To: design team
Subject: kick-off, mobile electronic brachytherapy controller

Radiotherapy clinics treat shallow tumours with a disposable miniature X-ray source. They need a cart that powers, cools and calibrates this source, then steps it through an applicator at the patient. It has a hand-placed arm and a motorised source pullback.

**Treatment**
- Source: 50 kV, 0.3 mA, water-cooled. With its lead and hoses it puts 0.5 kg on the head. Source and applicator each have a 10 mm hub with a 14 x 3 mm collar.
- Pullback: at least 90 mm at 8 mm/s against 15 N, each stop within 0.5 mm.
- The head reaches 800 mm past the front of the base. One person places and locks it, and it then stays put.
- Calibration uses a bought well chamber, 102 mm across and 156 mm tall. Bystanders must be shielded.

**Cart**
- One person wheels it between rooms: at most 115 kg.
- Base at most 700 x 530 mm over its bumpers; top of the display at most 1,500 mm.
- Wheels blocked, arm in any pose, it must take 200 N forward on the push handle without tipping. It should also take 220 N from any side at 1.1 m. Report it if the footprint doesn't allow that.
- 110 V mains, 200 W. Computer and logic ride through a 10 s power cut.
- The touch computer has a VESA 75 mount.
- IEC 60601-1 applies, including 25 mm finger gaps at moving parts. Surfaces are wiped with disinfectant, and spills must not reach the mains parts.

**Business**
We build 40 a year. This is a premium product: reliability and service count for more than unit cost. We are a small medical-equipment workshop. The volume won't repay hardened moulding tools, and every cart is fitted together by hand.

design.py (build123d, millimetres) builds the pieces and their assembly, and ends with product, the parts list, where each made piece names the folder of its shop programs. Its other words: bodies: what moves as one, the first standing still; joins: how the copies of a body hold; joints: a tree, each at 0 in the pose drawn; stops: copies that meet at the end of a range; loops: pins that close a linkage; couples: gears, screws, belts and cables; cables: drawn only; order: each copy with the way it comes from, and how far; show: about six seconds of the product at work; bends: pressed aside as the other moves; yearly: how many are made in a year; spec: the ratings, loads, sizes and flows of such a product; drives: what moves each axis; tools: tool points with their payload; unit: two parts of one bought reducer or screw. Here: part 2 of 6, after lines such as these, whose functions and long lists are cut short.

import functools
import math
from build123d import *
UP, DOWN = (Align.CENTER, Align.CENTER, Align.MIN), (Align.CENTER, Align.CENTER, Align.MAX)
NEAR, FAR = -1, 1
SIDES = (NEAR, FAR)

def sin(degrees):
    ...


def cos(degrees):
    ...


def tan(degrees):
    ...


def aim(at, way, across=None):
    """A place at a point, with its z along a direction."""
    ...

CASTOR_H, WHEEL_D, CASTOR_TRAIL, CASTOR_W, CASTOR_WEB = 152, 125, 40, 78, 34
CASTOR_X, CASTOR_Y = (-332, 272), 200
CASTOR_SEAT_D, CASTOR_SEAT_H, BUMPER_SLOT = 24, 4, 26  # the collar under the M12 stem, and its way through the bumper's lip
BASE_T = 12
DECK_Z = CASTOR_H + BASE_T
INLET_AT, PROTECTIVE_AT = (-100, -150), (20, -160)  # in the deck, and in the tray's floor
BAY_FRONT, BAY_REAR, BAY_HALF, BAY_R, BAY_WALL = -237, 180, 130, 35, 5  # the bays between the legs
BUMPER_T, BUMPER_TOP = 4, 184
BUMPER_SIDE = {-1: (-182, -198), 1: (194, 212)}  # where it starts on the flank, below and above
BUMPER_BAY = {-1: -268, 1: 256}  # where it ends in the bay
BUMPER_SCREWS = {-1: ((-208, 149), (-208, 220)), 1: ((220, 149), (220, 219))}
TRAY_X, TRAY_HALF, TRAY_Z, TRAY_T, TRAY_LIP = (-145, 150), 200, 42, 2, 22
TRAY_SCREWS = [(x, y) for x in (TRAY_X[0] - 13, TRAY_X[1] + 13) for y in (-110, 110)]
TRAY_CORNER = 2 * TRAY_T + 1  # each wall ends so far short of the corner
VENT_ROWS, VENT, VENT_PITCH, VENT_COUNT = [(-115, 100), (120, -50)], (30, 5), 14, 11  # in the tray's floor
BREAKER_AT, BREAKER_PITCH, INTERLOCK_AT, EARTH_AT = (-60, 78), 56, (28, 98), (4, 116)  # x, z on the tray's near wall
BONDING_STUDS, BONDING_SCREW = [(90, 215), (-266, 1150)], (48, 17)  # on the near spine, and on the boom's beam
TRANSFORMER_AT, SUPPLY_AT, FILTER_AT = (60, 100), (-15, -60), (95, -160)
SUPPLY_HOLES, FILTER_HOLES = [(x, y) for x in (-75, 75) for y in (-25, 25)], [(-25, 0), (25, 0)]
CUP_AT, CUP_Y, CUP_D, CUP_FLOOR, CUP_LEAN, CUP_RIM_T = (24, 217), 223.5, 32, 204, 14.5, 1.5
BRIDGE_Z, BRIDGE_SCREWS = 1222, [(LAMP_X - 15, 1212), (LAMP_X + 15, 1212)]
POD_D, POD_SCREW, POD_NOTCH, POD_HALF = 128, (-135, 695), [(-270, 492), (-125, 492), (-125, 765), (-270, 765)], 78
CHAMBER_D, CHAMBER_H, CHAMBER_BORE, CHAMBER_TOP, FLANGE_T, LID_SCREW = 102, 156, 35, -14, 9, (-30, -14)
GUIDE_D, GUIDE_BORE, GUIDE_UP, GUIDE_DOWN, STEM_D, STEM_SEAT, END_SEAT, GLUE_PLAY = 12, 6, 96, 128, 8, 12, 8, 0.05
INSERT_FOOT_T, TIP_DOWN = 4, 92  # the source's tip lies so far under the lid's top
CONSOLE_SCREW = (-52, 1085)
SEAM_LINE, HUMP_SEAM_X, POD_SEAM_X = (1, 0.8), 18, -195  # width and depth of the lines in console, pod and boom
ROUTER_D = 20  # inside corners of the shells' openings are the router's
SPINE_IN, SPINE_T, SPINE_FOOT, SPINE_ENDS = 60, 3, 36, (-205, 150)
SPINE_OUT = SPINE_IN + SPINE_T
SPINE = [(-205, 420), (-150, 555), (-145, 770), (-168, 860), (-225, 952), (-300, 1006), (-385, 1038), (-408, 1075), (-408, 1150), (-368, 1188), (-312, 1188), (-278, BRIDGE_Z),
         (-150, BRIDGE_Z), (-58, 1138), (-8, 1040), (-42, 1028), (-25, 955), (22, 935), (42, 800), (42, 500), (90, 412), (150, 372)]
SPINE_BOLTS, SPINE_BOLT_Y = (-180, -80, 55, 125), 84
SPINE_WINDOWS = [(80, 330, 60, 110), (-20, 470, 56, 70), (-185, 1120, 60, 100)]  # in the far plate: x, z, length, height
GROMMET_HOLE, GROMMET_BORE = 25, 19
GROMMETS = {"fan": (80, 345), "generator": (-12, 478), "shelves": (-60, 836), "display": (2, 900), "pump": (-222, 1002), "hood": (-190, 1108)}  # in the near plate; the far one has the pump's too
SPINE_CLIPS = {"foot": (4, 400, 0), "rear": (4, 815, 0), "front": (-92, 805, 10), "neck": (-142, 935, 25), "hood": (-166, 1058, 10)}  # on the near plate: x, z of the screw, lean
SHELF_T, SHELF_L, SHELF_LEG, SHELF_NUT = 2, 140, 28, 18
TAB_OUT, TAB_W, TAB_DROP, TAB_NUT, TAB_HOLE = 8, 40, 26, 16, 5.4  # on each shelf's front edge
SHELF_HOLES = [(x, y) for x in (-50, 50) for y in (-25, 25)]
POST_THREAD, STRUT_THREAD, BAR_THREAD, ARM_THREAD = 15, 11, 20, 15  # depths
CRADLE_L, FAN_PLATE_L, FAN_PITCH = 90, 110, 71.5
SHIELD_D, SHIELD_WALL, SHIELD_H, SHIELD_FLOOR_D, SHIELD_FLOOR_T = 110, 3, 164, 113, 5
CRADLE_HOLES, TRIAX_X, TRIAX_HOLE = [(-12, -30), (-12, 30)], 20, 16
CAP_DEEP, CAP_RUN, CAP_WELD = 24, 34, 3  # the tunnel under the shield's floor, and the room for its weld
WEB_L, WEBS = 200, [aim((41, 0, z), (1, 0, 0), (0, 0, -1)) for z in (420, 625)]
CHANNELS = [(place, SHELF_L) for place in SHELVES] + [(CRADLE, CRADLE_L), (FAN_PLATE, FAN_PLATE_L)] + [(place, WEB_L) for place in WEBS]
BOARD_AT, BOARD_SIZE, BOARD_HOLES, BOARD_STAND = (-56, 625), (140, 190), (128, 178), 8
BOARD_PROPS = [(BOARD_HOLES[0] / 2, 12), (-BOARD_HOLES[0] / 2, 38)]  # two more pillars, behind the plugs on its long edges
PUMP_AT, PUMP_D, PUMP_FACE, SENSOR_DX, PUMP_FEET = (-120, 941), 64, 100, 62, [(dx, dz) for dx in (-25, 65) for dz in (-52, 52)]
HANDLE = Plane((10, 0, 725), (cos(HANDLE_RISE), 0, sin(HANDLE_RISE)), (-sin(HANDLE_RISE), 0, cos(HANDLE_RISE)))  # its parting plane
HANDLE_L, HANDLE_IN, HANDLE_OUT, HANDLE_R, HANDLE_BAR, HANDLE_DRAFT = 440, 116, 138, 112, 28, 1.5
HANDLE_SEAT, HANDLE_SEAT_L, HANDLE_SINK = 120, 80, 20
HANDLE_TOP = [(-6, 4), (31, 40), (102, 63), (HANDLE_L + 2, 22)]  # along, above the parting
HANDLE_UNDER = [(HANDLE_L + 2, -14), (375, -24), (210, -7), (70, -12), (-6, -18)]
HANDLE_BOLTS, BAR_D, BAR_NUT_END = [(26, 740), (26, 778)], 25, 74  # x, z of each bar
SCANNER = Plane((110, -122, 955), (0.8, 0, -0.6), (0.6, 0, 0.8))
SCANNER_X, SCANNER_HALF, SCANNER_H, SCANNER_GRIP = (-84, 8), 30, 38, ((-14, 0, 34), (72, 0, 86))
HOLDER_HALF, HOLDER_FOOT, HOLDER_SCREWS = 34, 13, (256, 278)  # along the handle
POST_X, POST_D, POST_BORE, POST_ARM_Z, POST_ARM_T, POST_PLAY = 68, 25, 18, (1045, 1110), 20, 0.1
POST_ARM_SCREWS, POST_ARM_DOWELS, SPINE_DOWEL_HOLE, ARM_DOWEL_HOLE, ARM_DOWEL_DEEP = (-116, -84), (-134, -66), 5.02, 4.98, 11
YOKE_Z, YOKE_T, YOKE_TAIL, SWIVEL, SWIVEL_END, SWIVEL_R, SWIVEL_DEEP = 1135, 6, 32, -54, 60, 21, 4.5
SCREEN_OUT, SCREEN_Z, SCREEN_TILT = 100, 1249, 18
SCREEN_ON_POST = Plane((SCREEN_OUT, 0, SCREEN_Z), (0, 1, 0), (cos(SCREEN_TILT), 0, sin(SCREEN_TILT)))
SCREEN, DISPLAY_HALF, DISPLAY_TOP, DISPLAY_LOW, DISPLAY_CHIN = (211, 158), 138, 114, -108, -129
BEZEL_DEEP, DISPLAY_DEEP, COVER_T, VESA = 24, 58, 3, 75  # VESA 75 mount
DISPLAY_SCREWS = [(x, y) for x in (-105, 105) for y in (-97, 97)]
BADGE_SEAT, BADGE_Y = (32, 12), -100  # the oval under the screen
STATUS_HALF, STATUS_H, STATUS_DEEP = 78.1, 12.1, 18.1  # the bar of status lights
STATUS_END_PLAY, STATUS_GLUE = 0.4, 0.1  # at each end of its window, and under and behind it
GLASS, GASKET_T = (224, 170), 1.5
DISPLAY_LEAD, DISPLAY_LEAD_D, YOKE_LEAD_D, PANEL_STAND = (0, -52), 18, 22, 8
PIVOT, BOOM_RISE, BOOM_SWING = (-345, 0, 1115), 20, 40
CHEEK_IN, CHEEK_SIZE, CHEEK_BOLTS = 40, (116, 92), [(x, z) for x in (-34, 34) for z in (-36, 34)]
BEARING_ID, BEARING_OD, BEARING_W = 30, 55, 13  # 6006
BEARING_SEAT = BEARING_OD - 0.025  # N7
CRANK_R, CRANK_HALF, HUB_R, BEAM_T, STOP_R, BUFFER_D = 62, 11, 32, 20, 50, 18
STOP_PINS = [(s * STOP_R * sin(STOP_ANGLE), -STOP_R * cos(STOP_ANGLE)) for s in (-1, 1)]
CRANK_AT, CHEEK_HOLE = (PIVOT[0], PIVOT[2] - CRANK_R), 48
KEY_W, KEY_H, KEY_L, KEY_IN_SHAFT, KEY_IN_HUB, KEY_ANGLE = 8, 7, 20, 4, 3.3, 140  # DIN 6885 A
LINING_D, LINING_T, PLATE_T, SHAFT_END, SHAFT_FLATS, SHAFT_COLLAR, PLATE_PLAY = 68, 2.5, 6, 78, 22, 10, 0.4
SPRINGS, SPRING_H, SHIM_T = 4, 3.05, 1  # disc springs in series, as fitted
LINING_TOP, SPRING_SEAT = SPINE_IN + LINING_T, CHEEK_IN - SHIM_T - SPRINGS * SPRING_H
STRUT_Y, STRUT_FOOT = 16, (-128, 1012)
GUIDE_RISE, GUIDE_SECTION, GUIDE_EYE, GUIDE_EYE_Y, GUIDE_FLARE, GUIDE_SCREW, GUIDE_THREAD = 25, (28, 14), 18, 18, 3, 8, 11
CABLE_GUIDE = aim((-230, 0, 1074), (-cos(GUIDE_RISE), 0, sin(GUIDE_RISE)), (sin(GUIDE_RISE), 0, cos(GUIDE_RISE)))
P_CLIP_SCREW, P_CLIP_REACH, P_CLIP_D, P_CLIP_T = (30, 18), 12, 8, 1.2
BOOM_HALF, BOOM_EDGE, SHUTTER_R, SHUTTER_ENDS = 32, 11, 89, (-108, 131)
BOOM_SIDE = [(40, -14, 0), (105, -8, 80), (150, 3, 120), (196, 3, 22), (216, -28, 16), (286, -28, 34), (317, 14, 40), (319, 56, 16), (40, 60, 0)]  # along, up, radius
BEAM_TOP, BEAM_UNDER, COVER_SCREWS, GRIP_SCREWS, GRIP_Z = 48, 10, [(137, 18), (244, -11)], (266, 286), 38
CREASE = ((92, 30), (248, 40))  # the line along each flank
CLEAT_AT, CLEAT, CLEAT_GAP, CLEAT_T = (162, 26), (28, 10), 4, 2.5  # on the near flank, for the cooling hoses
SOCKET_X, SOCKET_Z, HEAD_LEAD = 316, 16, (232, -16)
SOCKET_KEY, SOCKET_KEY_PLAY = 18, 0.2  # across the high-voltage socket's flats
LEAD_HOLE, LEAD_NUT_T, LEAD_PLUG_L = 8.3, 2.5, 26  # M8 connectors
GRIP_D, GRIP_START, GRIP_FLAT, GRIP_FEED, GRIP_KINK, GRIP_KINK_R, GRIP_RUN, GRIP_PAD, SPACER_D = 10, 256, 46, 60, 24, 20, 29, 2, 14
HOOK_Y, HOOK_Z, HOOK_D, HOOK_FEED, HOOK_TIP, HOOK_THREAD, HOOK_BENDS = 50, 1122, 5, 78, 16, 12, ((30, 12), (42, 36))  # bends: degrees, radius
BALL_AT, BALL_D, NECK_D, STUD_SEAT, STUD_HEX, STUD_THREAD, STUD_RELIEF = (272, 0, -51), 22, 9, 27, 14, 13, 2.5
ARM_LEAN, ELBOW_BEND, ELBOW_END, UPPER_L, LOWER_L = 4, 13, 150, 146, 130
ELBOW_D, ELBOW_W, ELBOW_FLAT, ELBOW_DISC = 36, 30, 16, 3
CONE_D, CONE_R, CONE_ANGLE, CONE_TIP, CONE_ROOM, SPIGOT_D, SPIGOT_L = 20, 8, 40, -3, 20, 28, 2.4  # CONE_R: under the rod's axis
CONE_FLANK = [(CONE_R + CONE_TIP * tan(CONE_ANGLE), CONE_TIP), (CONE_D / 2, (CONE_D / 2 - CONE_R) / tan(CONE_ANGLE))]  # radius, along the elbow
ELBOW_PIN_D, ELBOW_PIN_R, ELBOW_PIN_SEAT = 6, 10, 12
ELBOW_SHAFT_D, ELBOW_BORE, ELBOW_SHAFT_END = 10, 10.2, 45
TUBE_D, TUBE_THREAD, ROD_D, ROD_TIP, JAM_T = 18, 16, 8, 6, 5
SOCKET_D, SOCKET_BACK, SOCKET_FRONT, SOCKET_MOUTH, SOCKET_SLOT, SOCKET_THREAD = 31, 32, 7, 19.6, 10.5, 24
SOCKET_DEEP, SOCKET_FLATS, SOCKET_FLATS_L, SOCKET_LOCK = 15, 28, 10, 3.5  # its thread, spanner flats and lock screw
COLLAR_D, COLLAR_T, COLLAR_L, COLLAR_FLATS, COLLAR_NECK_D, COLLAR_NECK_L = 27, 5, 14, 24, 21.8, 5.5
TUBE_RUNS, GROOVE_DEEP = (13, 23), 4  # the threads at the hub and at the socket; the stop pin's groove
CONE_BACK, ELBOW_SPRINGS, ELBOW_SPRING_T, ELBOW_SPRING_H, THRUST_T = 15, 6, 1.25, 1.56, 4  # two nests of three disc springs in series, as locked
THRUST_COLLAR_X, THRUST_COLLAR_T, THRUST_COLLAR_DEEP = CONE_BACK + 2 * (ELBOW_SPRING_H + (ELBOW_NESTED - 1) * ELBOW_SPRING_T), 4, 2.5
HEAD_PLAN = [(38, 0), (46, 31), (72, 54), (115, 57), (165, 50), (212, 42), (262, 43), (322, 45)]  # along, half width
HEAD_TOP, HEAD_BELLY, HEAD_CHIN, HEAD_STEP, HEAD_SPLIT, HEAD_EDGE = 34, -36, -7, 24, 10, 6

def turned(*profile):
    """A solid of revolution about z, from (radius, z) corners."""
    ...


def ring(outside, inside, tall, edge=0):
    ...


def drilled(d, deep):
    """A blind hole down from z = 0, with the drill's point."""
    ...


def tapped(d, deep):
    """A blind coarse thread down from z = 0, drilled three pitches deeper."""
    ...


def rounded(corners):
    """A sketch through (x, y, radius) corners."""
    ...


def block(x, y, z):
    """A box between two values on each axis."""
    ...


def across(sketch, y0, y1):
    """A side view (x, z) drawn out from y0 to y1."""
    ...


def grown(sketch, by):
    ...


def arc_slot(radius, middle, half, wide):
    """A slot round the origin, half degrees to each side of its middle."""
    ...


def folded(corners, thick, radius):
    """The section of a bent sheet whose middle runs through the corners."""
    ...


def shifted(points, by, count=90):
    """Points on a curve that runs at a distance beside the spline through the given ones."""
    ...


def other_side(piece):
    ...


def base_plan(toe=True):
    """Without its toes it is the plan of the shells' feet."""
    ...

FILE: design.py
def bumper(end):
    """The band round the far leg. At the front its toe covers the plate ahead of the shell's foot."""
    low, high = BUMPER_SIDE[end]
    plan, foot = base_plan(), base_plan(toe=False)
    with BuildPart() as band:
        extrude(Pos(0, 0, CASTOR_H - 3) * grown(plan, BUMPER_T + 1), amount=BUMPER_TOP - CASTOR_H + 3, dir=(0, 0, 1))
        chamfer(band.edges().group_by(Axis.Z)[-1] + band.edges().group_by(Axis.Z)[0], 1.5)
        extrude(Pos(0, 0, CASTOR_H) * grown(plan, 0.5), amount=BASE_T + 0.5, dir=(0, 0, 1), mode=Mode.SUBTRACT)
        extrude(Pos(0, 0, DECK_Z) * grown(foot, 1), amount=50, dir=(0, 0, 1), mode=Mode.SUBTRACT)
        add(across(rounded([(low, 140, 0), (low, DECK_Z, 0), (high, BUMPER_TOP + 0.1, 0), (end * 400, BUMPER_TOP + 0.1, 0), (end * 400, 140, 0)]), 100, 300), mode=Mode.INTERSECT)
        add(block((0, BUMPER_BAY[end]), (0, BAY_HALF + 8), (100, 200)), mode=Mode.SUBTRACT)
        with Locations((CASTOR_X[end > 0], CASTOR_Y, CASTOR_H)):
            Cylinder(BUMPER_SLOT / 2, 10, mode=Mode.SUBTRACT)
            with Locations((-end * 90, 0)):  # open toward the middle, so that it slides on
                Box(180, BUMPER_SLOT, 10, mode=Mode.SUBTRACT)
        with Locations(*[(x, y, CASTOR_H) for x, y in BUMPER_SCREWS[end]]):
            Cylinder(2.75, 10, mode=Mode.SUBTRACT)
    return band.part


def make_far_front_bumper():
    return bumper(-1)


def make_far_rear_bumper():
    return bumper(1)


def make_near_front_bumper():
    return other_side(bumper(-1))


def make_near_rear_bumper():
    return other_side(bumper(1))


def make_tray():
    (x0, x1), floor, top, half, corner = TRAY_X, TRAY_Z + TRAY_T / 2, CASTOR_H - TRAY_T / 2, TRAY_HALF - TRAY_T / 2, TRAY_CORNER
    with BuildPart() as tray:
        add(across(folded([(x0 - TRAY_LIP, top), (x0 + 1, top), (x0 + 1, floor), (x1 - 1, floor), (x1 - 1, top), (x1 + TRAY_LIP, top)], TRAY_T, TRAY_T), corner - TRAY_HALF, TRAY_HALF - corner))
        extrude(Plane.YZ.offset(x0 + corner) * folded([(-half, top), (-half, floor), (half, floor), (half, top)], TRAY_T, TRAY_T), amount=x1 - x0 - 2 * corner, dir=(1, 0, 0))
        with Locations(*[(x, y, CASTOR_H) for x, y in TRAY_SCREWS]):
            Cylinder(2.75, 10, mode=Mode.SUBTRACT)
        with BuildSketch(Plane.XY.offset(TRAY_Z)):  # screws and air inlet
            with Locations(TRANSFORMER_AT):
                Circle(4.5)
            with Locations(PROTECTIVE_AT):
                Circle(3)
            with Locations(*[(at[0] + x, at[1] + y) for at, holes in ((SUPPLY_AT, SUPPLY_HOLES), (FILTER_AT, FILTER_HOLES)) for x, y in holes]):
                Circle(2.25)
            with Locations(*VENT_ROWS), GridLocations(0, VENT_PITCH, 1, VENT_COUNT):
                SlotOverall(*VENT)
        extrude(amount=TRAY_T, mode=Mode.SUBTRACT)
        with BuildSketch(Plane.XZ.offset(TRAY_HALF)):
            with Locations(BREAKER_AT):
                Rectangle(45, 22)
                with GridLocations(BREAKER_PITCH, 0, 2, 1):
                    Circle(1.7)
            with Locations(INTERLOCK_AT):
                Circle(8.1)
            with Locations(EARTH_AT):
                Circle(3.3)
        extrude(amount=-TRAY_T, mode=Mode.SUBTRACT)
    return tray.part


# ---------------------------------------------------------------- spine
def channel_nuts(place, long):
    """Where the nuts of a shelf lie in side view."""
    return [((place * Pos(x, 0, -SHELF_NUT)).position.X, (place * Pos(x, 0, -SHELF_NUT)).position.Z) for x in (15 - long / 2, long / 2 - 15)]


def board_posts():
    return [(BOARD_AT[0] + x * BOARD_HOLES[0] / 2, BOARD_AT[1] + z * BOARD_HOLES[1] / 2) for x in (-1, 1) for z in (-1, 1)] + [(BOARD_AT[0] + x, BOARD_AT[1] + z) for x, z in BOARD_PROPS]


def pump_nuts():
    return [(PUMP_AT[0] + x, PUMP_AT[1] + z) for x, z in PUMP_FEET]


def guide_screws():
    return [(place.position.X, place.position.Z) for place in (CABLE_GUIDE * Pos(-GUIDE_SCREW, 0), CABLE_GUIDE * Pos(GUIDE_SCREW, 0))]


def clip_screws():
    return [(x, z) for x, z, _ in SPINE_CLIPS.values()]


def on_post_arms(along):
    return [(x, z + POST_ARM_T / 2) for z in POST_ARM_Z for x in along]


def at_pivot(points):
    return [(PIVOT[0] + x, PIVOT[2] + z) for x, z in points]


def spine_plate(side):
    """Each has a 14 mm hole for the key to one of the gas spring's screws."""
    middle, knee = side * (SPINE_IN + SPINE_T / 2), DECK_Z + 20
    holes = {5.5: [p for channel in CHANNELS for p in channel_nuts(*channel)], 4: [POD_SCREW, CONSOLE_SCREW, *BRIDGE_SCREWS], 4.5: guide_screws(), 16.2: HANDLE_BOLTS, 8.2: at_pivot(STOP_PINS),
             6.6: [*at_pivot(CHEEK_BOLTS), CUP_AT, *on_post_arms(POST_ARM_SCREWS)], SPINE_DOWEL_HOLE: on_post_arms(POST_ARM_DOWELS), LINING_D + 3: at_pivot([(0, 0)])}
    if side == NEAR:
        holes |= {3: board_posts(), 4: holes[4] + clip_screws(), GROMMET_HOLE: GROMMETS.values(), 14: [STRUT_FOOT], 6.4: BONDING_STUDS}
    else:
        holes |= {6.4: pump_nuts(), 44: [PUMP_AT], 9: [STRUT_FOOT], 14: [CRANK_AT], GROMMET_HOLE: [GROMMETS["pump"]]}
    with BuildPart() as plate:
        with BuildSketch(Plane.XZ.offset(SPINE_T / 2 - middle)):
            add(rounded([(SPINE_ENDS[0], knee, 0), *[(*p, 12) for p in SPINE], (SPINE_ENDS[1], knee, 0)]))
            for x, z, long, tall in SPINE_WINDOWS if side == FAR else []:
                with Locations((x, z)):
                    RectangleRounded(long, tall, 15, mode=Mode.SUBTRACT)
            for d, points in holes.items():
                with Locations(*points):
                    Circle(d / 2, mode=Mode.SUBTRACT)
        extrude(amount=SPINE_T, dir=(0, 1, 0))
        foot = folded([(middle, knee), (middle, DECK_Z + SPINE_T / 2), (side * (SPINE_OUT + SPINE_FOOT), DECK_Z + SPINE_T / 2)], SPINE_T, SPINE_T)
        extrude(Plane.YZ.offset(SPINE_ENDS[0]) * foot, amount=SPINE_ENDS[1] - SPINE_ENDS[0], dir=(1, 0, 0))
        with Locations(*[(x, side * SPINE_BOLT_Y, DECK_Z) for x in SPINE_BOLTS]):
            Cylinder(4.5, 10, mode=Mode.SUBTRACT)
    return plate.part


def make_near_spine():
    return spine_plate(NEAR)


def make_far_spine():
    return spine_plate(FAR)


def channel(long, holes):
    """A shelf between the spine plates: its top lies at z = 0, and its legs take clinch nuts."""
    half, top = SPINE_IN - SHELF_T / 2, -SHELF_T / 2
    with BuildPart() as shelf:
        extrude(Plane.YZ * folded([(-half, -SHELF_LEG), (-half, top), (half, top), (half, -SHELF_LEG)], SHELF_T, SHELF_T), amount=long / 2, both=True)
        with Locations(*[aim((x, 0, -SHELF_NUT), (0, 1, 0)) for x in (15 - long / 2, long / 2 - 15)]):
            Hole(3.2)
        for x, y, d in holes:
            with Locations((x, y)):
                Hole(d / 2)
    return shelf.part


TAB = aim((-SHELF_L / 2 - TAB_OUT, 0, -TAB_NUT), (-1, 0, 0), (0, 1, 0))


def make_shelf():
    """Its front tab is folded down, and takes a clip for the high-voltage cable."""
    edge, top = -SHELF_L / 2, -SHELF_T / 2
    with BuildPart() as shelf:
        add(channel(SHELF_L, [(x, y, 5.5) for x, y in SHELF_HOLES]))
        add(across(folded([(edge, top), (edge - TAB_OUT - top, top), (edge - TAB_OUT - top, -TAB_DROP)], SHELF_T, SHELF_T), -TAB_W / 2, TAB_W / 2))
        with Locations(TAB):
            Cylinder(TAB_HOLE / 2, SHELF_T, align=DOWN, mode=Mode.SUBTRACT)
    return shelf.part


def cap_outline(by):
    """Round the hole for the chamber's connector, and on along the tunnel."""
    r = TRIAX_HOLE / 2 + SHIELD_WALL + by
    return rounded([(TRIAX_X - r, -r, 3), (TRIAX_X + r, -r, 3), (TRIAX_X + r, CAP_RUN + by, by), (TRIAX_X - r, CAP_RUN + by, by)])


def make_chamber_cradle():
    with BuildPart() as cradle:
        add(channel(CRADLE_L, [(x, y, 5.5) for x, y in CRADLE_HOLES]))
        extrude(cap_outline(CAP_WELD), amount=SHELF_T, dir=(0, 0, -1), mode=Mode.SUBTRACT)
    return cradle.part


def make_mast_web():
    """Two of these join the spine plates to a channel section at the waist, and take the shear across the cart."""
    return channel(WEB_L, [])


def make_shield_tube():
    """Its steel wall stops all but a few thousandths of the 50 kV X-rays that leave the well chamber, which stands loose in it and lifts out for calibration."""
    return ring(SHIELD_D, SHIELD_D - 2 * SHIELD_WALL, SHIELD_H)


def make_shield_floor():
    with BuildPart() as floor:
        Cylinder(SHIELD_FLOOR_D / 2, SHIELD_FLOOR_T, align=UP)
        with Locations((TRIAX_X, 0)):
            Hole(TRIAX_HOLE / 2)
        with Locations(*CRADLE_HOLES):
            Hole(2.5)
    return floor.part


def make_shield_cap():
    """Welded under the floor's hole, it puts 3 mm of steel in every straight way from the source; the chamber's lead turns in it and leaves sideways through the tunnel."""
    with BuildPart() as cap:
        extrude(cap_outline(0), amount=CAP_DEEP + SHIELD_WALL, dir=(0, 0, -1))
        with BuildSketch():
            with Locations((TRIAX_X, CAP_RUN)):
                SlotCenterToCenter(2 * CAP_RUN, TRIAX_HOLE, rotation=90)
        extrude(amount=-CAP_DEEP, mode=Mode.SUBTRACT)
    return cap.part


def make_fan_plate():
    return channel(FAN_PLATE_L, [(0, 0, 76), *[(x * FAN_PITCH / 2, y * FAN_PITCH / 2, 4.5) for x in (-1, 1) for y in (-1, 1)]])


def make_pump_bracket():
    """A hat section on the far spine plate; z points out of the cart and y down."""
    tall, (x0, x1) = PUMP_FACE - SPINE_OUT, (-40, SENSOR_DX + 22)
    with BuildPart() as bracket:
        hat = folded([(-61, 1), (-39, 1), (-39, tall - 1), (39, tall - 1), (39, 1), (61, 1)], SHELF_T, SHELF_T)
        extrude(Plane.YZ.offset(x0) * hat, amount=x1 - x0, dir=(1, 0, 0))
        Hole(19)
        with Locations((SENSOR_DX, 0)):
            Hole(8.1)
        with Locations((-26, 0), (26, 0)):
            Hole(2.25)
        with Locations(*PUMP_FEET):
            Hole(2.75)
    return bracket.part


def post(d, long, thread, deep):
    """A round post with a thread in each end."""
    with BuildPart() as piece:
        Cylinder(d / 2, long, align=UP)
        chamfer(piece.edges().filter_by(GeomType.CIRCLE), 0.5)
        for place, size, depth in zip((Rot(180, 0, 0), Pos(0, 0, long)), thread, deep):
            with Locations(place):
                add(tapped(size, depth), mode=Mode.SUBTRACT)
    return piece.part


def make_shell_post():
    return post(16, CUP_FLOOR - SPINE_OUT, (6, 6), (POST_THREAD, POST_THREAD))


def make_strut_post():
    return post(20, SPINE_IN - STRUT_Y - 6, (5, 8), (STRUT_THREAD, POST_THREAD))


def make_handle_bar():
    """M16 x 1.5 nuts clamp the spine plates to its shoulders, and it carries the handle on its ends."""
    half = [(BAR_D / 2, SPINE_IN), (8, SPINE_IN), (8, BAR_NUT_END - 1), (7, BAR_NUT_END), (7, HANDLE_SEAT - 0.5), (6.5, HANDLE_SEAT), (0, HANDLE_SEAT)]
    with BuildPart() as bar:
        add(turned(*half, *[(r, -z) for r, z in half[::-1]]))
        with Locations(Pos(0, 0, HANDLE_SEAT), Rot(180, 0, 0) * Pos(0, 0, HANDLE_SEAT)):
            add(tapped(8, BAR_THREAD), mode=Mode.SUBTRACT)
    return bar.part


# ---------------------------------------------------------------- well chamber insert
def make_insert_flange():
    with BuildPart() as flange:
        add(ring(CHAMBER_D, GUIDE_D, FLANGE_T, 0.5))
        with Locations(LID_SCREW):
            Hole(2)
    return flange.part


def make_insert_tube():
    """Its steel wall shields the source on its way in; the upper end is knurled for the cap."""
    with BuildPart() as tube:
        add(ring(GUIDE_D - GLUE_PLAY, GUIDE_BORE, GUIDE_UP - CHAMBER_TOP, 0.5))
        Cylinder((STEM_D + GLUE_PLAY) / 2, STEM_SEAT, align=UP, mode=Mode.SUBTRACT)
    return tube.part


def make_insert_stem():
    """The source's tip stands free in it: two thirds of the X-rays pass its 1 mm of aluminium and reach the chamber."""
    return ring(STEM_D, GUIDE_BORE, GUIDE_DOWN + CHAMBER_TOP + STEM_SEAT)


def make_insert_cap():
    r, seat, bore, tall = 12, (GUIDE_D - 0.1) / 2, GUIDE_BORE / 2, END_SEAT + 3
    return turned((bore, tall), (r - 1, tall), (r, tall - 1), (r, 1), (r - 1, 0), (seat + 0.5, 0), (seat, 0.5), (seat, END_SEAT), (bore, END_SEAT))


def make_insert_foot():
    """Its clear disc centres the stem near the well's floor, 36 mm under the source. The source's tip stops on the end of its peg, at the chamber's most sensitive depth."""
    r, peg, tall = CHAMBER_BORE / 2 - 0.2, (GUIDE_BORE - GLUE_PLAY) / 2, GUIDE_DOWN - TIP_DOWN
    return turned((0, -INSERT_FOOT_T), (r - 0.5, -INSERT_FOOT_T), (r, 0.5 - INSERT_FOOT_T), (r, -0.5), (r - 0.5, 0), (peg, 0), (peg, tall - 0.3), (peg - 0.3, tall), (0, tall))


# ---------------------------------------------------------------- handle; in the frame of its parting plane
@functools.cache
def handle_casting():
    def plan(inset):
        outer, inner = (HANDLE_L - inset, HANDLE_OUT - inset, HANDLE_R - inset), (HANDLE_L - HANDLE_BAR + inset, HANDLE_IN + inset, HANDLE_R - 22 + inset)
        return rounded([(inset, -outer[1], 0), (outer[0], -outer[1], outer[2]), outer, (inset, outer[1], 0), (inset, inner[1], 0), inner, (inner[0], -inner[1], inner[2]), (inset, -inner[1], 0)])

    side = rounded([(*p, r) for p, r in zip(HANDLE_TOP + HANDLE_UNDER, (0, 40, 60, 0, 0, 200, 400, 300, 0))])
    with BuildPart() as casting:
        for reach in (70, -30):
            loft([plan(0).face(), Pos(0, 0, reach) * plan(abs(reach) * tan(HANDLE_DRAFT)).face()])
        plain = casting.part
        slab = across(side, -150, 150)
        add(slab, mode=Mode.INTERSECT)
        fillet(new_edges(plain, slab, combined=casting.part).filter_by(lambda edge: edge.center().X > 2 and min(abs(v.Z) for v in edge.vertices()) > 3 and not is_upright(edge)), 5)
    return casting.part


def is_upright(edge):
    """It runs with the draft, from the parting."""
    return abs((edge % 0.5).Z) > 0.9


def handle_top(along):
    """A place on the top of the near arm."""
    (x0, z0), (x1, z1) = HANDLE_TOP[2:]
    slope = (z1 - z0) / (x1 - x0)
    return aim((along, -(HANDLE_IN + HANDLE_OUT) / 2, z0 + slope * (along - x0)), (-slope, 0, 1), (1, 0, slope))


def handle_bolt_places():
    return [HANDLE.location.inverse() * aim((x, side * HANDLE_OUT, z), (0, side, 0)) for side in SIDES for x, z in HANDLE_BOLTS]


def make_handle():
    with BuildPart() as handle:
        add(handle_casting())
        with BuildSketch(Plane.XY.offset(-30)):  # the seats on the bars
            with Locations((HANDLE_SEAT_L / 2 - 20, 0)):
                RectangleRounded(HANDLE_SEAT_L + 40, 2 * HANDLE_SEAT, ROUTER_D / 2)
        extrude(amount=110, mode=Mode.SUBTRACT)
        with Locations(*handle_bolt_places()):
            add(turned((0, 0), (HANDLE_SINK / 2, 0), (4.5, 4.5 - HANDLE_SINK / 2), (4.5, -24), (0, -24)), mode=Mode.SUBTRACT)
        with Locations(*[handle_top(along) for along in HOLDER_SCREWS]):
            add(tapped(4, 10), mode=Mode.SUBTRACT)
    return handle.part


def make_scanner_holder():
    top = SCANNER.location.inverse() * Location(HANDLE)
    with BuildPart() as holder:
        add(block((SCANNER_X[0] - 4, 54), (-HOLDER_HALF, HOLDER_HALF), (-9, 0)))
        fillet(holder.edges().filter_by(Axis.Z), 10)
        with BuildSketch():
            with Locations((sum(SCANNER_X) / 2, 0)):
                RectangleRounded(SCANNER_X[1] - SCANNER_X[0] + 8, 2 * HOLDER_HALF, 10)
                RectangleRounded(SCANNER_X[1] - SCANNER_X[0] + 0.6, 2 * SCANNER_HALF + 0.6, 8, mode=Mode.SUBTRACT)
        extrude(amount=7)
        with Locations(top * handle_top(HOLDER_SCREWS[0])):
            Box(64, 18, HOLDER_FOOT, align=UP)
            with Locations((-24, 0, 0)):
                Box(16, 18, 18, align=UP)
        with Locations(*[top * handle_top(along) for along in HOLDER_SCREWS]):
            Cylinder(2.25, HOLDER_FOOT, align=UP, mode=Mode.SUBTRACT)
    return holder.part

# ---------------------------------------------------------------- display
def swivel_slot():
    return Pos(POST_X, 0) * arc_slot(SWIVEL_R, 180, SWIVEL_END - math.degrees(0.25 / SWIVEL_R), 6.5)


def make_post_arm():
    """Two of these hold the display post to the spine, and dowels in reamed holes keep their bores in line."""
    x0, x1 = POST_ARM_DOWELS[0] - 8, POST_ARM_DOWELS[1] + 8
    with BuildPart() as arm:
        with BuildSketch():
            add(rounded([(x0, -SPINE_IN, 2), (x1, -SPINE_IN, 2), (x1, -POST_D, 12), (POST_X + POST_D, -POST_D, 18), (POST_X + POST_D, POST_D, 18), (x1, POST_D, 12), (x1, SPINE_IN, 2), (x0, SPINE_IN, 2)]))
            with Locations((-25, 0)):
                SlotOverall(100, 24, mode=Mode.SUBTRACT)
            with Locations((POST_X, 0)):
                Circle(POST_D / 2, mode=Mode.SUBTRACT)
        extrude(amount=POST_ARM_T)
        extrude(Pos(0, 0, POST_ARM_T) * swivel_slot(), amount=SWIVEL_DEEP, dir=(0, 0, -1), mode=Mode.SUBTRACT)
        with Locations(*[aim((x, side * SPINE_IN, POST_ARM_T / 2), (0, side, 0)) for x in POST_ARM_SCREWS for side in SIDES]):
            add(tapped(6, ARM_THREAD), mode=Mode.SUBTRACT)
        with Locations(*[aim((x, side * SPINE_IN, POST_ARM_T / 2), (0, side, 0)) for x in POST_ARM_DOWELS for side in SIDES]):
            add(drilled(ARM_DOWEL_HOLE, ARM_DOWEL_DEEP), mode=Mode.SUBTRACT)
        with Locations(aim((POST_X + POST_D, 0, POST_ARM_T / 2), (1, 0, 0))):
            Cylinder(2.5, POST_D, align=DOWN, mode=Mode.SUBTRACT)
    return arm.part


def make_display_post():
    """Hollow for the display's leads, with a groove for the brake screw."""
    r, low, groove = (POST_D - POST_PLAY) / 2, POST_ARM_Z[0] - 3, POST_ARM_Z[1] + POST_ARM_T / 2
    return turned((POST_BORE / 2, low), (r - 1, low), (r, low + 1), (r, groove - 3), (r - 1, groove - 3), (r - 1, groove + 3), (r, groove + 3), (r, YOKE_Z + YOKE_T + 6), (POST_BORE / 2, YOKE_Z + YOKE_T + 6))


def make_thrust_washer():
    return ring(34, POST_D + 0.3, YOKE_Z - POST_ARM_Z[1] - POST_ARM_T)


def make_yoke():
    """Welded to the post, it carries the display on a VESA 75 pattern."""
    back = SCREEN_ON_POST.offset(-DISPLAY_DEEP - YOKE_T / 2)
    tip, foot = back.from_local_coords((0, VESA / 2 + 12)), YOKE_Z + YOKE_T / 2
    knee = tip.X + (tip.Z - foot) * tan(SCREEN_TILT)
    with BuildPart() as yoke:
        add(across(folded([(-YOKE_TAIL, foot), (knee, foot), (tip.X, tip.Z)], YOKE_T, 2 * YOKE_T), -50, 50))
        with BuildSketch(Plane.XY.offset(YOKE_Z)):
            Rectangle(80, 110)
            add(rounded([(-YOKE_TAIL, -14, 14), (40, -50, 0), (40, 50, 0), (-YOKE_TAIL, 14, 14)]), mode=Mode.SUBTRACT)
            Circle(POST_D / 2 + 0.1)
            with Locations((-SWIVEL_R, 0)):
                Circle(3)
        extrude(amount=YOKE_T, mode=Mode.SUBTRACT)
        with BuildSketch(back):
            with GridLocations(VESA, VESA, 2, 2):
                Circle(2.25)
            with Locations(DISPLAY_LEAD):
                Circle(YOKE_LEAD_D / 2)
        extrude(amount=YOKE_T, both=True, mode=Mode.SUBTRACT)
    return yoke.part


def display_body(inset):
    """The display's case; z points out of the screen."""
    def outline(inset):
        half, top, low = DISPLAY_HALF - inset, DISPLAY_TOP - inset, DISPLAY_LOW + inset
        with BuildSketch() as face:
            with BuildLine():
                Polyline((half, low), (half, top), (-half, top), (-half, low))
                ThreePointArc((-half, low), (0, DISPLAY_CHIN + inset), (half, low))
            make_face()
            fillet(face.vertices(), 24 - inset)
        return face.face()

    with BuildPart() as case:
        loft([Pos(0, 0, z) * outline(inset + taper) for z, taper in ((inset - DISPLAY_DEEP, 4), (-BEZEL_DEEP, 0), (-inset, 2))], ruled=True)
        fillet(case.edges().group_by(Axis.Z)[-1], 8 - inset)
        fillet(case.edges().group_by(Axis.Z)[0], 12 - inset)
    return case.part


@functools.cache
def display_case():
    with BuildPart() as case:
        add(display_body(0))
        add(display_body(COVER_T), mode=Mode.SUBTRACT)
        with Locations(*[(x, y, -COVER_T + 1) for x, y in DISPLAY_SCREWS]):
            Cylinder(5.5, DISPLAY_DEEP - 2 * COVER_T + 1, align=DOWN)
    return case.part


def status_room(end_play=0, glue=0):
    return block((-STATUS_HALF - end_play, STATUS_HALF + end_play), (DISPLAY_TOP - STATUS_H - glue, DISPLAY_TOP + 5), (-STATUS_DEEP - glue, 5))


def make_display_bezel():
    with BuildPart() as bezel:
        add(display_case())
        split(bisect_by=Plane.XY.offset(-BEZEL_DEEP))
        with BuildSketch():
            RectangleRounded(SCREEN[0] + 4, SCREEN[1] + 4, 3)
        extrude(amount=-COVER_T - 0.5, taper=30, mode=Mode.SUBTRACT)
        add(status_room(STATUS_END_PLAY, STATUS_GLUE), mode=Mode.SUBTRACT)  # the status lights' window
        with BuildSketch():
            with Locations((0, BADGE_Y)):
                SlotOverall(*BADGE_SEAT)
        extrude(amount=-SEAM_LINE[1], mode=Mode.SUBTRACT)
        with Locations(*[(x, y, -BEZEL_DEEP) for x, y in DISPLAY_SCREWS]):
            Cylinder(1.35, 12, align=UP, mode=Mode.SUBTRACT)
    return bezel.part


def make_screen_gasket():
    """Squeezed by a third between the bezel and the glass."""
    with BuildPart() as gasket:
        with BuildSketch():
            RectangleRounded(*GLASS, 2)
            RectangleRounded(SCREEN[0] + 2, SCREEN[1] + 2, 2, mode=Mode.SUBTRACT)
        extrude(amount=GASKET_T)
    return gasket.part


def make_display_back():
    with BuildPart() as back:
        add(display_case())
        split(bisect_by=Plane.XY.offset(-BEZEL_DEEP), keep=Keep.BOTTOM)
        with Locations(*[Location((x, y, -DISPLAY_DEEP), (180, 0, 0)) for x, y in DISPLAY_SCREWS]):
            CounterBoreHole(2, 3.75, DISPLAY_DEEP - BEZEL_DEEP - 4)
        with Locations((0, 0, -DISPLAY_DEEP)), GridLocations(VESA, VESA, 2, 2):  # the computer stands off the vents on these
            Cylinder(7, COVER_T + PANEL_STAND, align=UP)
            Cylinder(2.25, COVER_T + PANEL_STAND, align=UP, mode=Mode.SUBTRACT)
        with Locations((*DISPLAY_LEAD, -DISPLAY_DEEP)):  # this collar lines the yoke's hole for the leads
            Cylinder(YOKE_LEAD_D / 2 - 0.5, YOKE_T + 1, align=DOWN)
            Cylinder(DISPLAY_LEAD_D / 2, 2 * (YOKE_T + 1), mode=Mode.SUBTRACT)
        with BuildSketch(Plane.XY.offset(-DISPLAY_DEEP)):  # vents
            with Locations((-88, 0), (88, 0)), GridLocations(0, 10, 1, 12):
                SlotOverall(44, 3)
        extrude(amount=COVER_T, mode=Mode.SUBTRACT)
    return back.part


# ---------------------------------------------------------------- shoulder
def make_cheek():
    """Its inner face lies at z = 0, and it is the same on both sides."""
    thick = SPINE_IN - CHEEK_IN
    with BuildPart() as cheek:
        with BuildSketch():
            RectangleRounded(*CHEEK_SIZE, 14)
        extrude(amount=-thick)
        CounterBoreHole(CHEEK_HOLE / 2, BEARING_SEAT / 2, BEARING_W)
        chamfer(cheek.edges().group_by(Axis.Z)[-1].filter_by(GeomType.CIRCLE).filter_by(lambda edge: edge.radius > 20), 0.4)
        with Locations(*CHEEK_BOLTS):
            Hole(3)
        with Locations(*STOP_PINS):
            Hole(4)
        with Locations(aim((-CHEEK_SIZE[0] / 2, HOOK_Z - PIVOT[2], CHEEK_IN - HOOK_Y), (-1, 0, 0))):
            add(tapped(HOOK_D, HOOK_THREAD), mode=Mode.SUBTRACT)
    return cheek.part


def make_shoulder_shaft():
    """z runs across the cart. The near journal floats in its bearing. Disc springs between hub and far bearing clamp the hub to the collar, and draw the shaft, with the pressure plate on its end, onto the lining."""
    near, collar, r = -CHEEK_IN - BEARING_W - 1, (-BEAM_T / 2 - SHAFT_COLLAR, -BEAM_T / 2), BEARING_ID / 2 - 0.005
    with BuildPart() as shaft:
        add(turned((0, near), (r - 1, near), (r, near + 1), (r, collar[0]), (17.5, collar[0]), (18, collar[0] + 0.5), (18, collar[1]), (r, collar[1]), (r, LINING_TOP - 0.3), (r - 0.3, LINING_TOP),
                   (12.5, LINING_TOP), (12.5, SHAFT_END - 1), (11.5, SHAFT_END), (4 * tan(30), SHAFT_END), (0, SHAFT_END - 4)))
        for side in SIDES:
            add(block((-20, 20), (side * SHAFT_FLATS / 2, side * 20), (LINING_TOP, SHAFT_END)), mode=Mode.SUBTRACT)
        with BuildSketch(Plane.YZ.offset(BEARING_ID / 2)):
            SlotOverall(KEY_L, KEY_W, rotation=90)
        extrude(amount=-KEY_IN_SHAFT, mode=Mode.SUBTRACT)
    return shaft.part


def make_hub_spacer():
    return ring(36, BEARING_ID + 0.2, SPRING_SEAT - SHIM_T - BEAM_T / 2, 0.4)


def make_shoulder_lining():
    return ring(LINING_D, CHEEK_HOLE, LINING_T)


def make_pressure_plate():
    """The M25 x 1.5 nut, at 60 N m, clamps it to the shaft's shoulder with 12 kN. That holds 50 N m, over one and a half times the brake's torque, so it has no play; the flats only clock it."""
    with BuildPart() as plate:
        Cylinder(LINING_D / 2, PLATE_T, align=UP)
        with BuildSketch():
            Circle((25 + PLATE_PLAY) / 2)
            Rectangle(LINING_D, SHAFT_FLATS + PLATE_PLAY, mode=Mode.INTERSECT)
        extrude(amount=PLATE_T, mode=Mode.SUBTRACT)
    return plate.part


def make_stop_pin():
    """It spaces the cheeks, dowels them to the spine plates and carries a buffer."""
    return turned((0, -SPINE_OUT), (3.5, -SPINE_OUT), (3.98, 0.5 - SPINE_OUT), (3.98, -CHEEK_IN), (6, -CHEEK_IN), (6, CHEEK_IN), (3.98, CHEEK_IN), (3.98, SPINE_OUT - 0.5), (3.5, SPINE_OUT), (0, SPINE_OUT))


def make_cable_guide():
    """It lies between the spine plates, and its smooth, flared eyes lead the boom's cables under the shutter and over the stop pin. Behind it each cable has a slack loop, which gives and takes 20 mm as the boom swings."""
    with BuildPart() as guide:
        Box(GUIDE_SECTION[0], 2 * SPINE_IN, GUIDE_SECTION[1])
        with Locations((0, -GUIDE_EYE_Y), (0, GUIDE_EYE_Y)):
            Hole(GUIDE_EYE / 2)
        fillet(guide.edges().filter_by(GeomType.CIRCLE), GUIDE_FLARE)
        with Locations(*[aim((x, side * SPINE_IN, 0), (0, side, 0)) for x in (-GUIDE_SCREW, GUIDE_SCREW) for side in SIDES]):
            add(tapped(4, GUIDE_THREAD), mode=Mode.SUBTRACT)
    return guide.part


CRANK_PIN = (-CRANK_R * sin(BOOM_RISE), -CRANK_R * cos(BOOM_RISE))
STUD_PAD, STUD_DEEP = BALL_AT[2] + STUD_SEAT, STUD_THREAD + 3


def make_boom_beam():
    """x runs along the boom and y up; hub, crank and fork are one piece. The fork takes the high-voltage socket by its flats, and keeps it from turning."""
    low, high = (SOCKET_Z + side * (SOCKET_KEY / 2 + SOCKET_KEY_PLAY) for side in SIDES)
    with BuildPart() as beam:
        with BuildSketch() as side:
            Circle(HUB_R)
            SlotCenterPoint((CRANK_PIN[0] / 2, CRANK_PIN[1] / 2), CRANK_PIN, 2 * CRANK_HALF)
            add(rounded([(0, BEAM_UNDER, 0), (204, BEAM_UNDER, 20), (224, STUD_PAD + 5, 8), (250, STUD_PAD + 5, 10), (256, STUD_PAD, 4), (283, STUD_PAD, 2), (283, low, 1), (232, low, 8), (232, high, 8),
                         (296, high, 1), (296, BEAM_TOP, 6), (38, BEAM_TOP, 40), (0, 26, 0)]))
            fillet(side.vertices().filter_by(lambda corner: abs(math.hypot(corner.X, corner.Y) - HUB_R) < 0.01 and (corner.Y < -1 or corner.X > 1 and corner.Y > 1)), 6)
            Circle(BEARING_ID / 2 + 0.02, mode=Mode.SUBTRACT)
            with Locations((92, 29), (178, 29)):
                SlotOverall(64, 16, mode=Mode.SUBTRACT)
        extrude(amount=BEAM_T / 2, both=True)
        with Locations(*COVER_SCREWS, BONDING_SCREW, P_CLIP_SCREW):
            Hole(2)
        with Locations(CRANK_PIN, *[(x, GRIP_Z) for x in GRIP_SCREWS]):
            Hole(2.5)
        with Locations(aim((BALL_AT[0], STUD_PAD, 0), (0, -1, 0))):
            add(tapped(10, STUD_DEEP), mode=Mode.SUBTRACT)
        with Locations(aim((0, 0, 0), (cos(KEY_ANGLE), sin(KEY_ANGLE), 0), (0, 0, 1))):  # the keyway, and the set screw that takes up the key's play
            Box(BEAM_T, KEY_W, BEARING_ID / 2 + KEY_IN_HUB, align=UP, mode=Mode.SUBTRACT)
            Cylinder(3, HUB_R + 1, align=UP, mode=Mode.SUBTRACT)
    return beam.part


# ---------------------------------------------------------------- boom
def boom_body(inset):
    with BuildPart() as boom:
        add(across(grown(rounded(BOOM_SIDE), -inset), inset - BOOM_HALF, BOOM_HALF - inset))
        fillet([edge for face in boom.faces().filter_by(Axis.Y) for edge in face.edges() if edge.center().X > 50], BOOM_EDGE - inset)
    return boom.part


@functools.cache
def boom_cover():
    """Both halves, with the shutter that closes the slot in the hood."""
    with BuildPart() as shutter:
        with BuildSketch(Plane((0, 0, 0), (cos(SHUTTER_ENDS[0]), 0, sin(SHUTTER_ENDS[0])), (-sin(SHUTTER_ENDS[0]), 0, cos(SHUTTER_ENDS[0])))):
            with Locations((SHUTTER_R - 6, 0)):
                Rectangle(12, 2 * BOOM_HALF + 1)
            with Locations((SHUTTER_R - 6 - COVER_T, 0)):
                Rectangle(12, 2 * (BOOM_HALF - COVER_T) - 1, mode=Mode.SUBTRACT)
        revolve(axis=Axis((0, 0, 0), (0, -1, 0)), revolution_arc=SHUTTER_ENDS[1] - SHUTTER_ENDS[0])
    with BuildSketch() as crease:
        Polygon(*CREASE, *[(x, z + SEAM_LINE[0]) for x, z in CREASE[::-1]], align=None)
    with BuildPart() as cover:
        add(boom_body(0))
        for side in SIDES:
            add(across(crease.sketch, side * BOOM_HALF - SEAM_LINE[1], side * BOOM_HALF + SEAM_LINE[1]), mode=Mode.SUBTRACT)
        with Locations(Rot(90, 0, 0)):
            Cylinder(SHUTTER_R - 2, 100, mode=Mode.SUBTRACT)
        add(shutter.part)
        add(boom_body(COVER_T), mode=Mode.SUBTRACT)
        for side in SIDES:
            for x, z in COVER_SCREWS:
                with Locations(aim((x, side * BEAM_T / 2, z), (0, side, 0))):
                    Cylinder(6, BOOM_HALF - BEAM_T / 2 - 1, align=UP)
                    Cylinder(2.25, 10, align=UP, mode=Mode.SUBTRACT)
                    with Locations((0, 0, 4)):
                        Cylinder(4, 30, align=UP, mode=Mode.SUBTRACT)
            with Locations(*[aim((x, side * BEAM_T / 2, GRIP_Z), (0, side, 0)) for x in GRIP_SCREWS]):
                Cylinder(SPACER_D / 2 + 0.25, 30, align=UP, mode=Mode.SUBTRACT)
        with Locations((BALL_AT[0], 0, STUD_PAD)):
            Box(34, BEAM_T + 1, 14, mode=Mode.SUBTRACT)
        with Locations(aim((SOCKET_X, 0, SOCKET_Z), (1, 0, 0))):  # the high-voltage socket's seat
            Cylinder(14, 8, align=DOWN)
            Cylinder(14, 8, align=UP, mode=Mode.SUBTRACT)
            Cylinder(10.15, 30, mode=Mode.SUBTRACT)
            with Locations((0, 0, -8)):
                Cylinder(12.7, 3, align=DOWN, mode=Mode.SUBTRACT)
    return cover.part


def make_near_boom_cover():
    with BuildPart() as cover:
        add(boom_cover())
        split(bisect_by=Plane.XZ.offset(-0.1), keep=Keep.BOTTOM)
        flank = Plane((CLEAT_AT[0], BOOM_HALF, CLEAT_AT[1]), (1, 0, 0), (0, 1, 0))
        with Locations(flank * Pos((CLEAT[1] - CLEAT[0]) / 2, 0)):
            Cylinder(CLEAT[1] / 2, CLEAT_GAP, align=UP)
        with BuildSketch(flank.offset(CLEAT_GAP)):
            SlotOverall(*CLEAT)
        extrude(amount=CLEAT_T)
        fillet(cover.edges().group_by(Axis.Y)[-1], 1)
    return cover.part


def make_far_boom_cover():
    with BuildPart() as cover:
        add(boom_cover())
        split(bisect_by=Plane.XZ.offset(0.1))
        with Locations((*HEAD_LEAD, BOOM_SIDE[4][1])):
            Cylinder(LEAD_HOLE / 2, 12, mode=Mode.SUBTRACT)
    return cover.part


GRIP_HALF = BOOM_HALF + GRIP_PAD + 0.2 * GRIP_D


def make_grip_spacer():
    """Through it the grip is clamped to the beam, past the cover."""
    return ring(SPACER_D, 5.3, BOOM_HALF + GRIP_PAD - BEAM_T / 2)


def make_loop_grip():
    """A rod bent to a loop, with its ends hammered flat; x runs along the boom."""
    rise = Vector(cos(GRIP_KINK), 0, sin(GRIP_KINK))
    with BuildPart() as grip:
        with BuildLine() as path:
            start = Line((GRIP_FLAT + 1.2 * GRIP_D, GRIP_HALF, 0), (GRIP_FEED, GRIP_HALF, 0))
            kink = TangentArc(start @ 1, start @ 1 + Vector(sin(GRIP_KINK), 0, 1 - cos(GRIP_KINK)) * GRIP_KINK_R, tangent=(1, 0, 0))
            run = Line(kink @ 1, kink @ 1 + rise * GRIP_RUN)
            TangentArc(run @ 1, run @ 1 + (rise + Vector(0, -1, 0)) * GRIP_HALF, tangent=rise)
        with BuildSketch(Plane(start @ 0, (0, 1, 0), (1, 0, 0))):
            Circle(GRIP_D / 2)
        sweep(path=path.line)
        wide = math.pi * GRIP_D / 1.6
        add(block((0, GRIP_FLAT), (GRIP_HALF - 0.2 * GRIP_D, GRIP_HALF + 0.2 * GRIP_D), (-wide / 2, wide / 2)))
        corner = math.degrees(math.atan2(wide, 0.4 * GRIP_D))
        turns = [corner, 180 - corner, 180 + corner, 360 - corner, 360 + corner]
        flat = Wire.make_polygon([(GRIP_FLAT, GRIP_HALF + y * 0.2 * GRIP_D, z * wide / 2) for y, z in ((1, 1), (-1, 1), (-1, -1), (1, -1))])
        circle = Wire([Edge.make_circle(GRIP_D / 2, Plane(start @ 0, (0, 1, 0), (1, 0, 0)), a, b) for a, b in zip(turns, turns[1:])])
        add(Solid.make_loft([flat, circle], ruled=True))
        with Locations(*[aim((x - GRIP_START, GRIP_HALF, 0), (0, 1, 0)) for x in GRIP_SCREWS]):
            Cylinder(2.75, 10, mode=Mode.SUBTRACT)
        mirror(about=Plane.XZ)
    return grip.part


def make_bag_hook():
    """The cooling bag hangs on it; it runs along x from its thread."""
    with BuildPart() as hook:
        with BuildLine() as path:
            shank = Line((0, 0), (HOOK_FEED, 0))
            dip = JernArc(shank @ 1, shank % 1, HOOK_BENDS[0][1], -HOOK_BENDS[0][0])
            bowl = JernArc(dip @ 1, dip % 1, HOOK_BENDS[1][1], HOOK_BENDS[1][0])
            Line(bowl @ 1, bowl @ 1 + (bowl % 1) * HOOK_TIP)
        with BuildSketch(Plane.YZ):
            Circle(HOOK_D / 2)
        sweep(path=path.line)
    return hook.part


# ---------------------------------------------------------------- friction arm; z runs along each link, x along the elbow
def make_ball_stud():
    """The ball's centre is the origin."""
    r, neck, collar = BALL_D / 2, NECK_D / 2, STUD_SEAT - 6
    with BuildPart() as stud:
        Sphere(r, rotation=(0, 0, 45))
        split(bisect_by=Plane.XY.offset(1 - r))
        end = STUD_SEAT + STUD_THREAD
        add(turned((0, 0), (neck, 0), (neck, collar - 3.5), (8, collar), (8, STUD_SEAT), (3.9, STUD_SEAT), (3.9, STUD_SEAT + STUD_RELIEF), (5, STUD_SEAT + STUD_RELIEF), (5, end - 1), (4, end), (0, end)))
        fillet(stud.edges().filter_by(GeomType.CIRCLE).filter_by(lambda edge: 0 < edge.arc_center.Z < r or edge.radius < 3.95), 1)
        for side in SIDES:  # spanner flats
            add(block((-10, 10), (side * STUD_HEX / 2, side * 10), (collar - 2, STUD_SEAT)), mode=Mode.SUBTRACT)
    return stud.part


LOCK_SCREW = aim((-SOCKET_D / 2, 0, SOCKET_LOCK - SOCKET_BACK), (-1, 0, 0))


def make_ball_socket():
    """The ball's centre is the origin; the slot at +x lets the stud swing to 90 degrees."""
    r, mouth, bore = BALL_D / 2 + 0.05, SOCKET_MOUTH / 2, SOCKET_THREAD / 2
    rim = math.sqrt(r * r - mouth * mouth)
    with BuildPart() as socket:
        with BuildSketch(Plane.XZ):
            with BuildLine():
                Polyline((mouth, rim), (mouth + 1.2, SOCKET_FRONT), (SOCKET_D / 2 - 1.5, SOCKET_FRONT), (SOCKET_D / 2, SOCKET_FRONT - 1.5), (SOCKET_D / 2, 1 - SOCKET_BACK),
                         (SOCKET_D / 2 - 1, -SOCKET_BACK), (bore, -SOCKET_BACK), (bore, SOCKET_DEEP - SOCKET_BACK), (r + 0.2, SOCKET_DEEP - SOCKET_BACK), (r + 0.2, -1), (r, 0))
                RadiusArc((r, 0), (mouth, rim), -r)
            make_face()
        revolve(axis=Axis.Z)
        with BuildSketch(Plane.YZ):
            with Locations((0, 10)):
                SlotCenterToCenter(20, SOCKET_SLOT, rotation=90)
        extrude(amount=SOCKET_D, mode=Mode.SUBTRACT)
        for side in SIDES:
            add(block((-20, 20), (side * SOCKET_FLATS / 2, side * 20), (-SOCKET_BACK, SOCKET_FLATS_L - SOCKET_BACK)), mode=Mode.SUBTRACT)
        with Locations(LOCK_SCREW):
            Cylinder(1.5, 6, align=DOWN, mode=Mode.SUBTRACT)
    return socket.part


def make_adjusting_collar():
    """M24 x 1.5 outside and M16 x 1 inside; its shoulder lies at z = 0. The socket's lock screw bears on its neck, and can't pass the thread."""
    r, bore, rim, neck = SOCKET_THREAD / 2, TUBE_THREAD / 2, COLLAR_D / 2, COLLAR_NECK_D / 2
    with BuildPart() as collar:
        add(turned((bore, -COLLAR_T), (rim - 0.5, -COLLAR_T), (rim, 0.5 - COLLAR_T), (rim, 0), (neck, 0), (neck, COLLAR_NECK_L), (r, COLLAR_NECK_L), (r, COLLAR_L - 1), (r - 1, COLLAR_L), (bore, COLLAR_L)))
        for side in SIDES:  # spanner flats
            add(block((-20, 20), (side * COLLAR_FLATS / 2, side * 20), (-COLLAR_T, 0)), mode=Mode.SUBTRACT)
    return collar.part


def arm_tube(link):
    """Threaded M16 x 1 at both ends."""
    low, high, r, thread, bore = CONE_D / 2 + 1, link - 22, TUBE_D / 2, TUBE_THREAD / 2, ROD_D / 2 + 0.1
    return turned((bore, low), (thread - 0.7, low), (thread, low + 0.7), (thread, low + TUBE_RUNS[0]), (r, low + TUBE_RUNS[0] + 1),
                  (r, high - TUBE_RUNS[1] - 1), (thread, high - TUBE_RUNS[1]), (thread, high - 0.7), (thread - 0.7, high), (bore, high))


def make_upper_tube():
    return arm_tube(UPPER_L)


def make_lower_tube():
    return arm_tube(LOWER_L)


CUP_BACK, CUP_SEAT = 17, 14  # from the ball's centre


def push_rod(link):
    """Its bevel rides on the cone at +x, and its far end carries the cup."""
    r, end = ROD_D / 2, link - CUP_SEAT
    with BuildPart() as rod:
        add(turned((0, ROD_TIP), (r, ROD_TIP), (r, end - 0.5), (r - 0.5, end), (0, end)))
        split(bisect_by=Plane((0, 0, CONE_R), z_dir=(-sin(CONE_ANGLE), 0, cos(CONE_ANGLE))))
    return rod.part


def make_upper_rod():
    return push_rod(UPPER_L)


def make_lower_rod():
    return push_rod(LOWER_L)


def make_ball_cup():
    """The ball, centred on the origin, bears on its 45 degree seat."""
    apex, r = -BALL_D / 2 * math.sqrt(2), BALL_D / 2
    with BuildPart() as cup:
        add(turned((2.5, -CUP_SEAT), (ROD_D / 2 + 0.05, -CUP_SEAT), (ROD_D / 2 + 0.05, -CUP_BACK), (r - 0.5, -CUP_BACK), (r, 0.5 - CUP_BACK), (r, apex + 10), (10, apex + 10), (4, apex + 4), (2.5, apex + 4)))
        fillet(cup.edges().filter_by_position(Axis.Z, -CUP_SEAT, -CUP_SEAT).filter_by(GeomType.CIRCLE).sort_by(SortBy.RADIUS)[-1], 0.6)
    return cup.part


def elbow_hub(spigot=0):
    """Its friction face lies at -x, and the chamber for the cone opens at +x."""
    half, floor, bore = ELBOW_W / 2, ELBOW_W / 2 - CONE_ROOM, ELBOW_BORE / 2
    face = [(bore, -half - spigot), (SPIGOT_D / 2 - 0.3, -half - spigot), (SPIGOT_D / 2, 0.3 - half - spigot), (SPIGOT_D / 2, -half)] if spigot else [(bore, -half)]
    with BuildPart() as hub:
        with Locations(Rot(0, 90, 0)):
            add(turned(*face, (ELBOW_D / 2 - 0.5, -half), (ELBOW_D / 2, 0.5 - half), (ELBOW_D / 2, half - 3), (ELBOW_D / 2 - 3, half),
                       (CONE_D / 2 + 0.6, half), (CONE_D / 2 + 0.1, half - 0.5), (CONE_D / 2 + 0.1, floor), (bore, floor)))
        split(bisect_by=Plane.XY.offset(ELBOW_FLAT), keep=Keep.BOTTOM)
        Cylinder(TUBE_THREAD / 2, ELBOW_D, align=UP, mode=Mode.SUBTRACT)
    return hub.part


ELBOW_PIN = aim((-ELBOW_W / 2 - SPIGOT_L, 0, -ELBOW_PIN_R), (-1, 0, 0))


def make_upper_hub():
    """Its spigot centres the lining and backs the stop pin up to the lower hub."""
    with BuildPart() as hub:
        add(elbow_hub(SPIGOT_L))
        with Locations(ELBOW_PIN):
            add(drilled(ELBOW_PIN_D - 0.02, ELBOW_PIN_SEAT + 1), mode=Mode.SUBTRACT)
    return hub.part


def elbow_groove():
    return arc_slot(ELBOW_PIN_R, 90, ELBOW_END - math.degrees(0.2 / ELBOW_PIN_R), ELBOW_PIN_D + 0.4)


def make_lower_hub():
    with BuildPart() as hub:
        add(elbow_hub())
        extrude(Plane.YZ.offset(-ELBOW_W / 2) * elbow_groove(), amount=GROOVE_DEEP, dir=(1, 0, 0), mode=Mode.SUBTRACT)  # it ends the elbow's travel
    return hub.part


def make_elbow_shaft():
    """Along z from the upper hub's middle: its head is the lower link's cone, its shoulder stops the thrust collar, and its end is threaded M8."""
    lower, r, body, stop, end = -ELBOW_W - ELBOW_DISC, CONE_D / 2, ELBOW_SHAFT_D / 2, THRUST_COLLAR_X + THRUST_COLLAR_DEEP, ELBOW_SHAFT_END
    return turned((0, lower - 11.2), (r - 0.5, lower - 11.2), (r, lower - 10.7), (r, lower - CONE_FLANK[1][1]), (body, lower + (CONE_R - body) / tan(CONE_ANGLE)),
                  (body, stop - 0.2), (body - 0.2, stop), (4, stop), (4, end - 1), (3, end), (2.5 * tan(30), end), (0, end - 2.5))


def make_elbow_cone():
    r, bore = CONE_D / 2, ELBOW_BORE / 2
    return turned((bore, CONE_TIP), *CONE_FLANK, (r, CONE_BACK - 0.2), (r - 0.2, CONE_BACK), (bore, CONE_BACK))


def make_thrust_collar():
    """It loads the disc springs until its floor lands on the shaft's shoulder. A harder turn of the knob only stretches the M8 end, and puts no more on cones, rods and sockets."""
    r, bore = CONE_D / 2, ELBOW_SHAFT_D / 2 + 0.05
    return turned((bore, 0), (r - 0.2, 0), (r, 0.2), (r, THRUST_COLLAR_T - 0.5), (r - 0.5, THRUST_COLLAR_T), (4.1, THRUST_COLLAR_T), (4.1, THRUST_COLLAR_DEEP), (bore, THRUST_COLLAR_DEEP))


def make_elbow_lining():
    return ring(ELBOW_D - 1, SPIGOT_D + 0.3, ELBOW_DISC)


# ---------------------------------------------------------------- head; x runs to the nose from the lower ball
def head_body(inset):
    nose = HEAD_PLAN[-1][0] - inset
    with BuildPart() as head:
        with BuildSketch(Plane.XY.offset(-60)) as plan:
            with BuildLine():
                rim = Spline(*shifted([*[(x, -y) for x, y in HEAD_PLAN[:0:-1]], *HEAD_PLAN], inset, 40))
                Line(rim @ 1, rim @ 0)
            make_face()
            split(bisect_by=Plane.YZ.offset(nose - 0.5), keep=Keep.BOTTOM)
            fillet(plan.vertices(), 16 - inset)
        extrude(amount=120)
        side = rounded([(0, HEAD_BELLY, 0), (196, HEAD_BELLY, 30), (226, HEAD_CHIN, 20), (340, HEAD_CHIN, 0), (340, HEAD_STEP, 0), (281, HEAD_STEP, 10), (269, HEAD_TOP, 10), (0, HEAD_TOP, 0)])
        add(across(grown(side, -inset), -70, 70), mode=Mode.INTERSECT)
        fillet(head.edges().filter_by(lambda edge: not (edge.geom_type == GeomType.LINE and (abs((edge % 0).Z) > 0.99 or abs((edge % 0).Y) > 0.99 and edge.center().X < nose - 5))), HEAD_EDGE - inset)
    return head.part


@functools.cache
def head_case():
    with BuildPart() as case:
        add(head_body(0))
        add(head_body(COVER_T), mode=Mode.SUBTRACT)
    return case.part
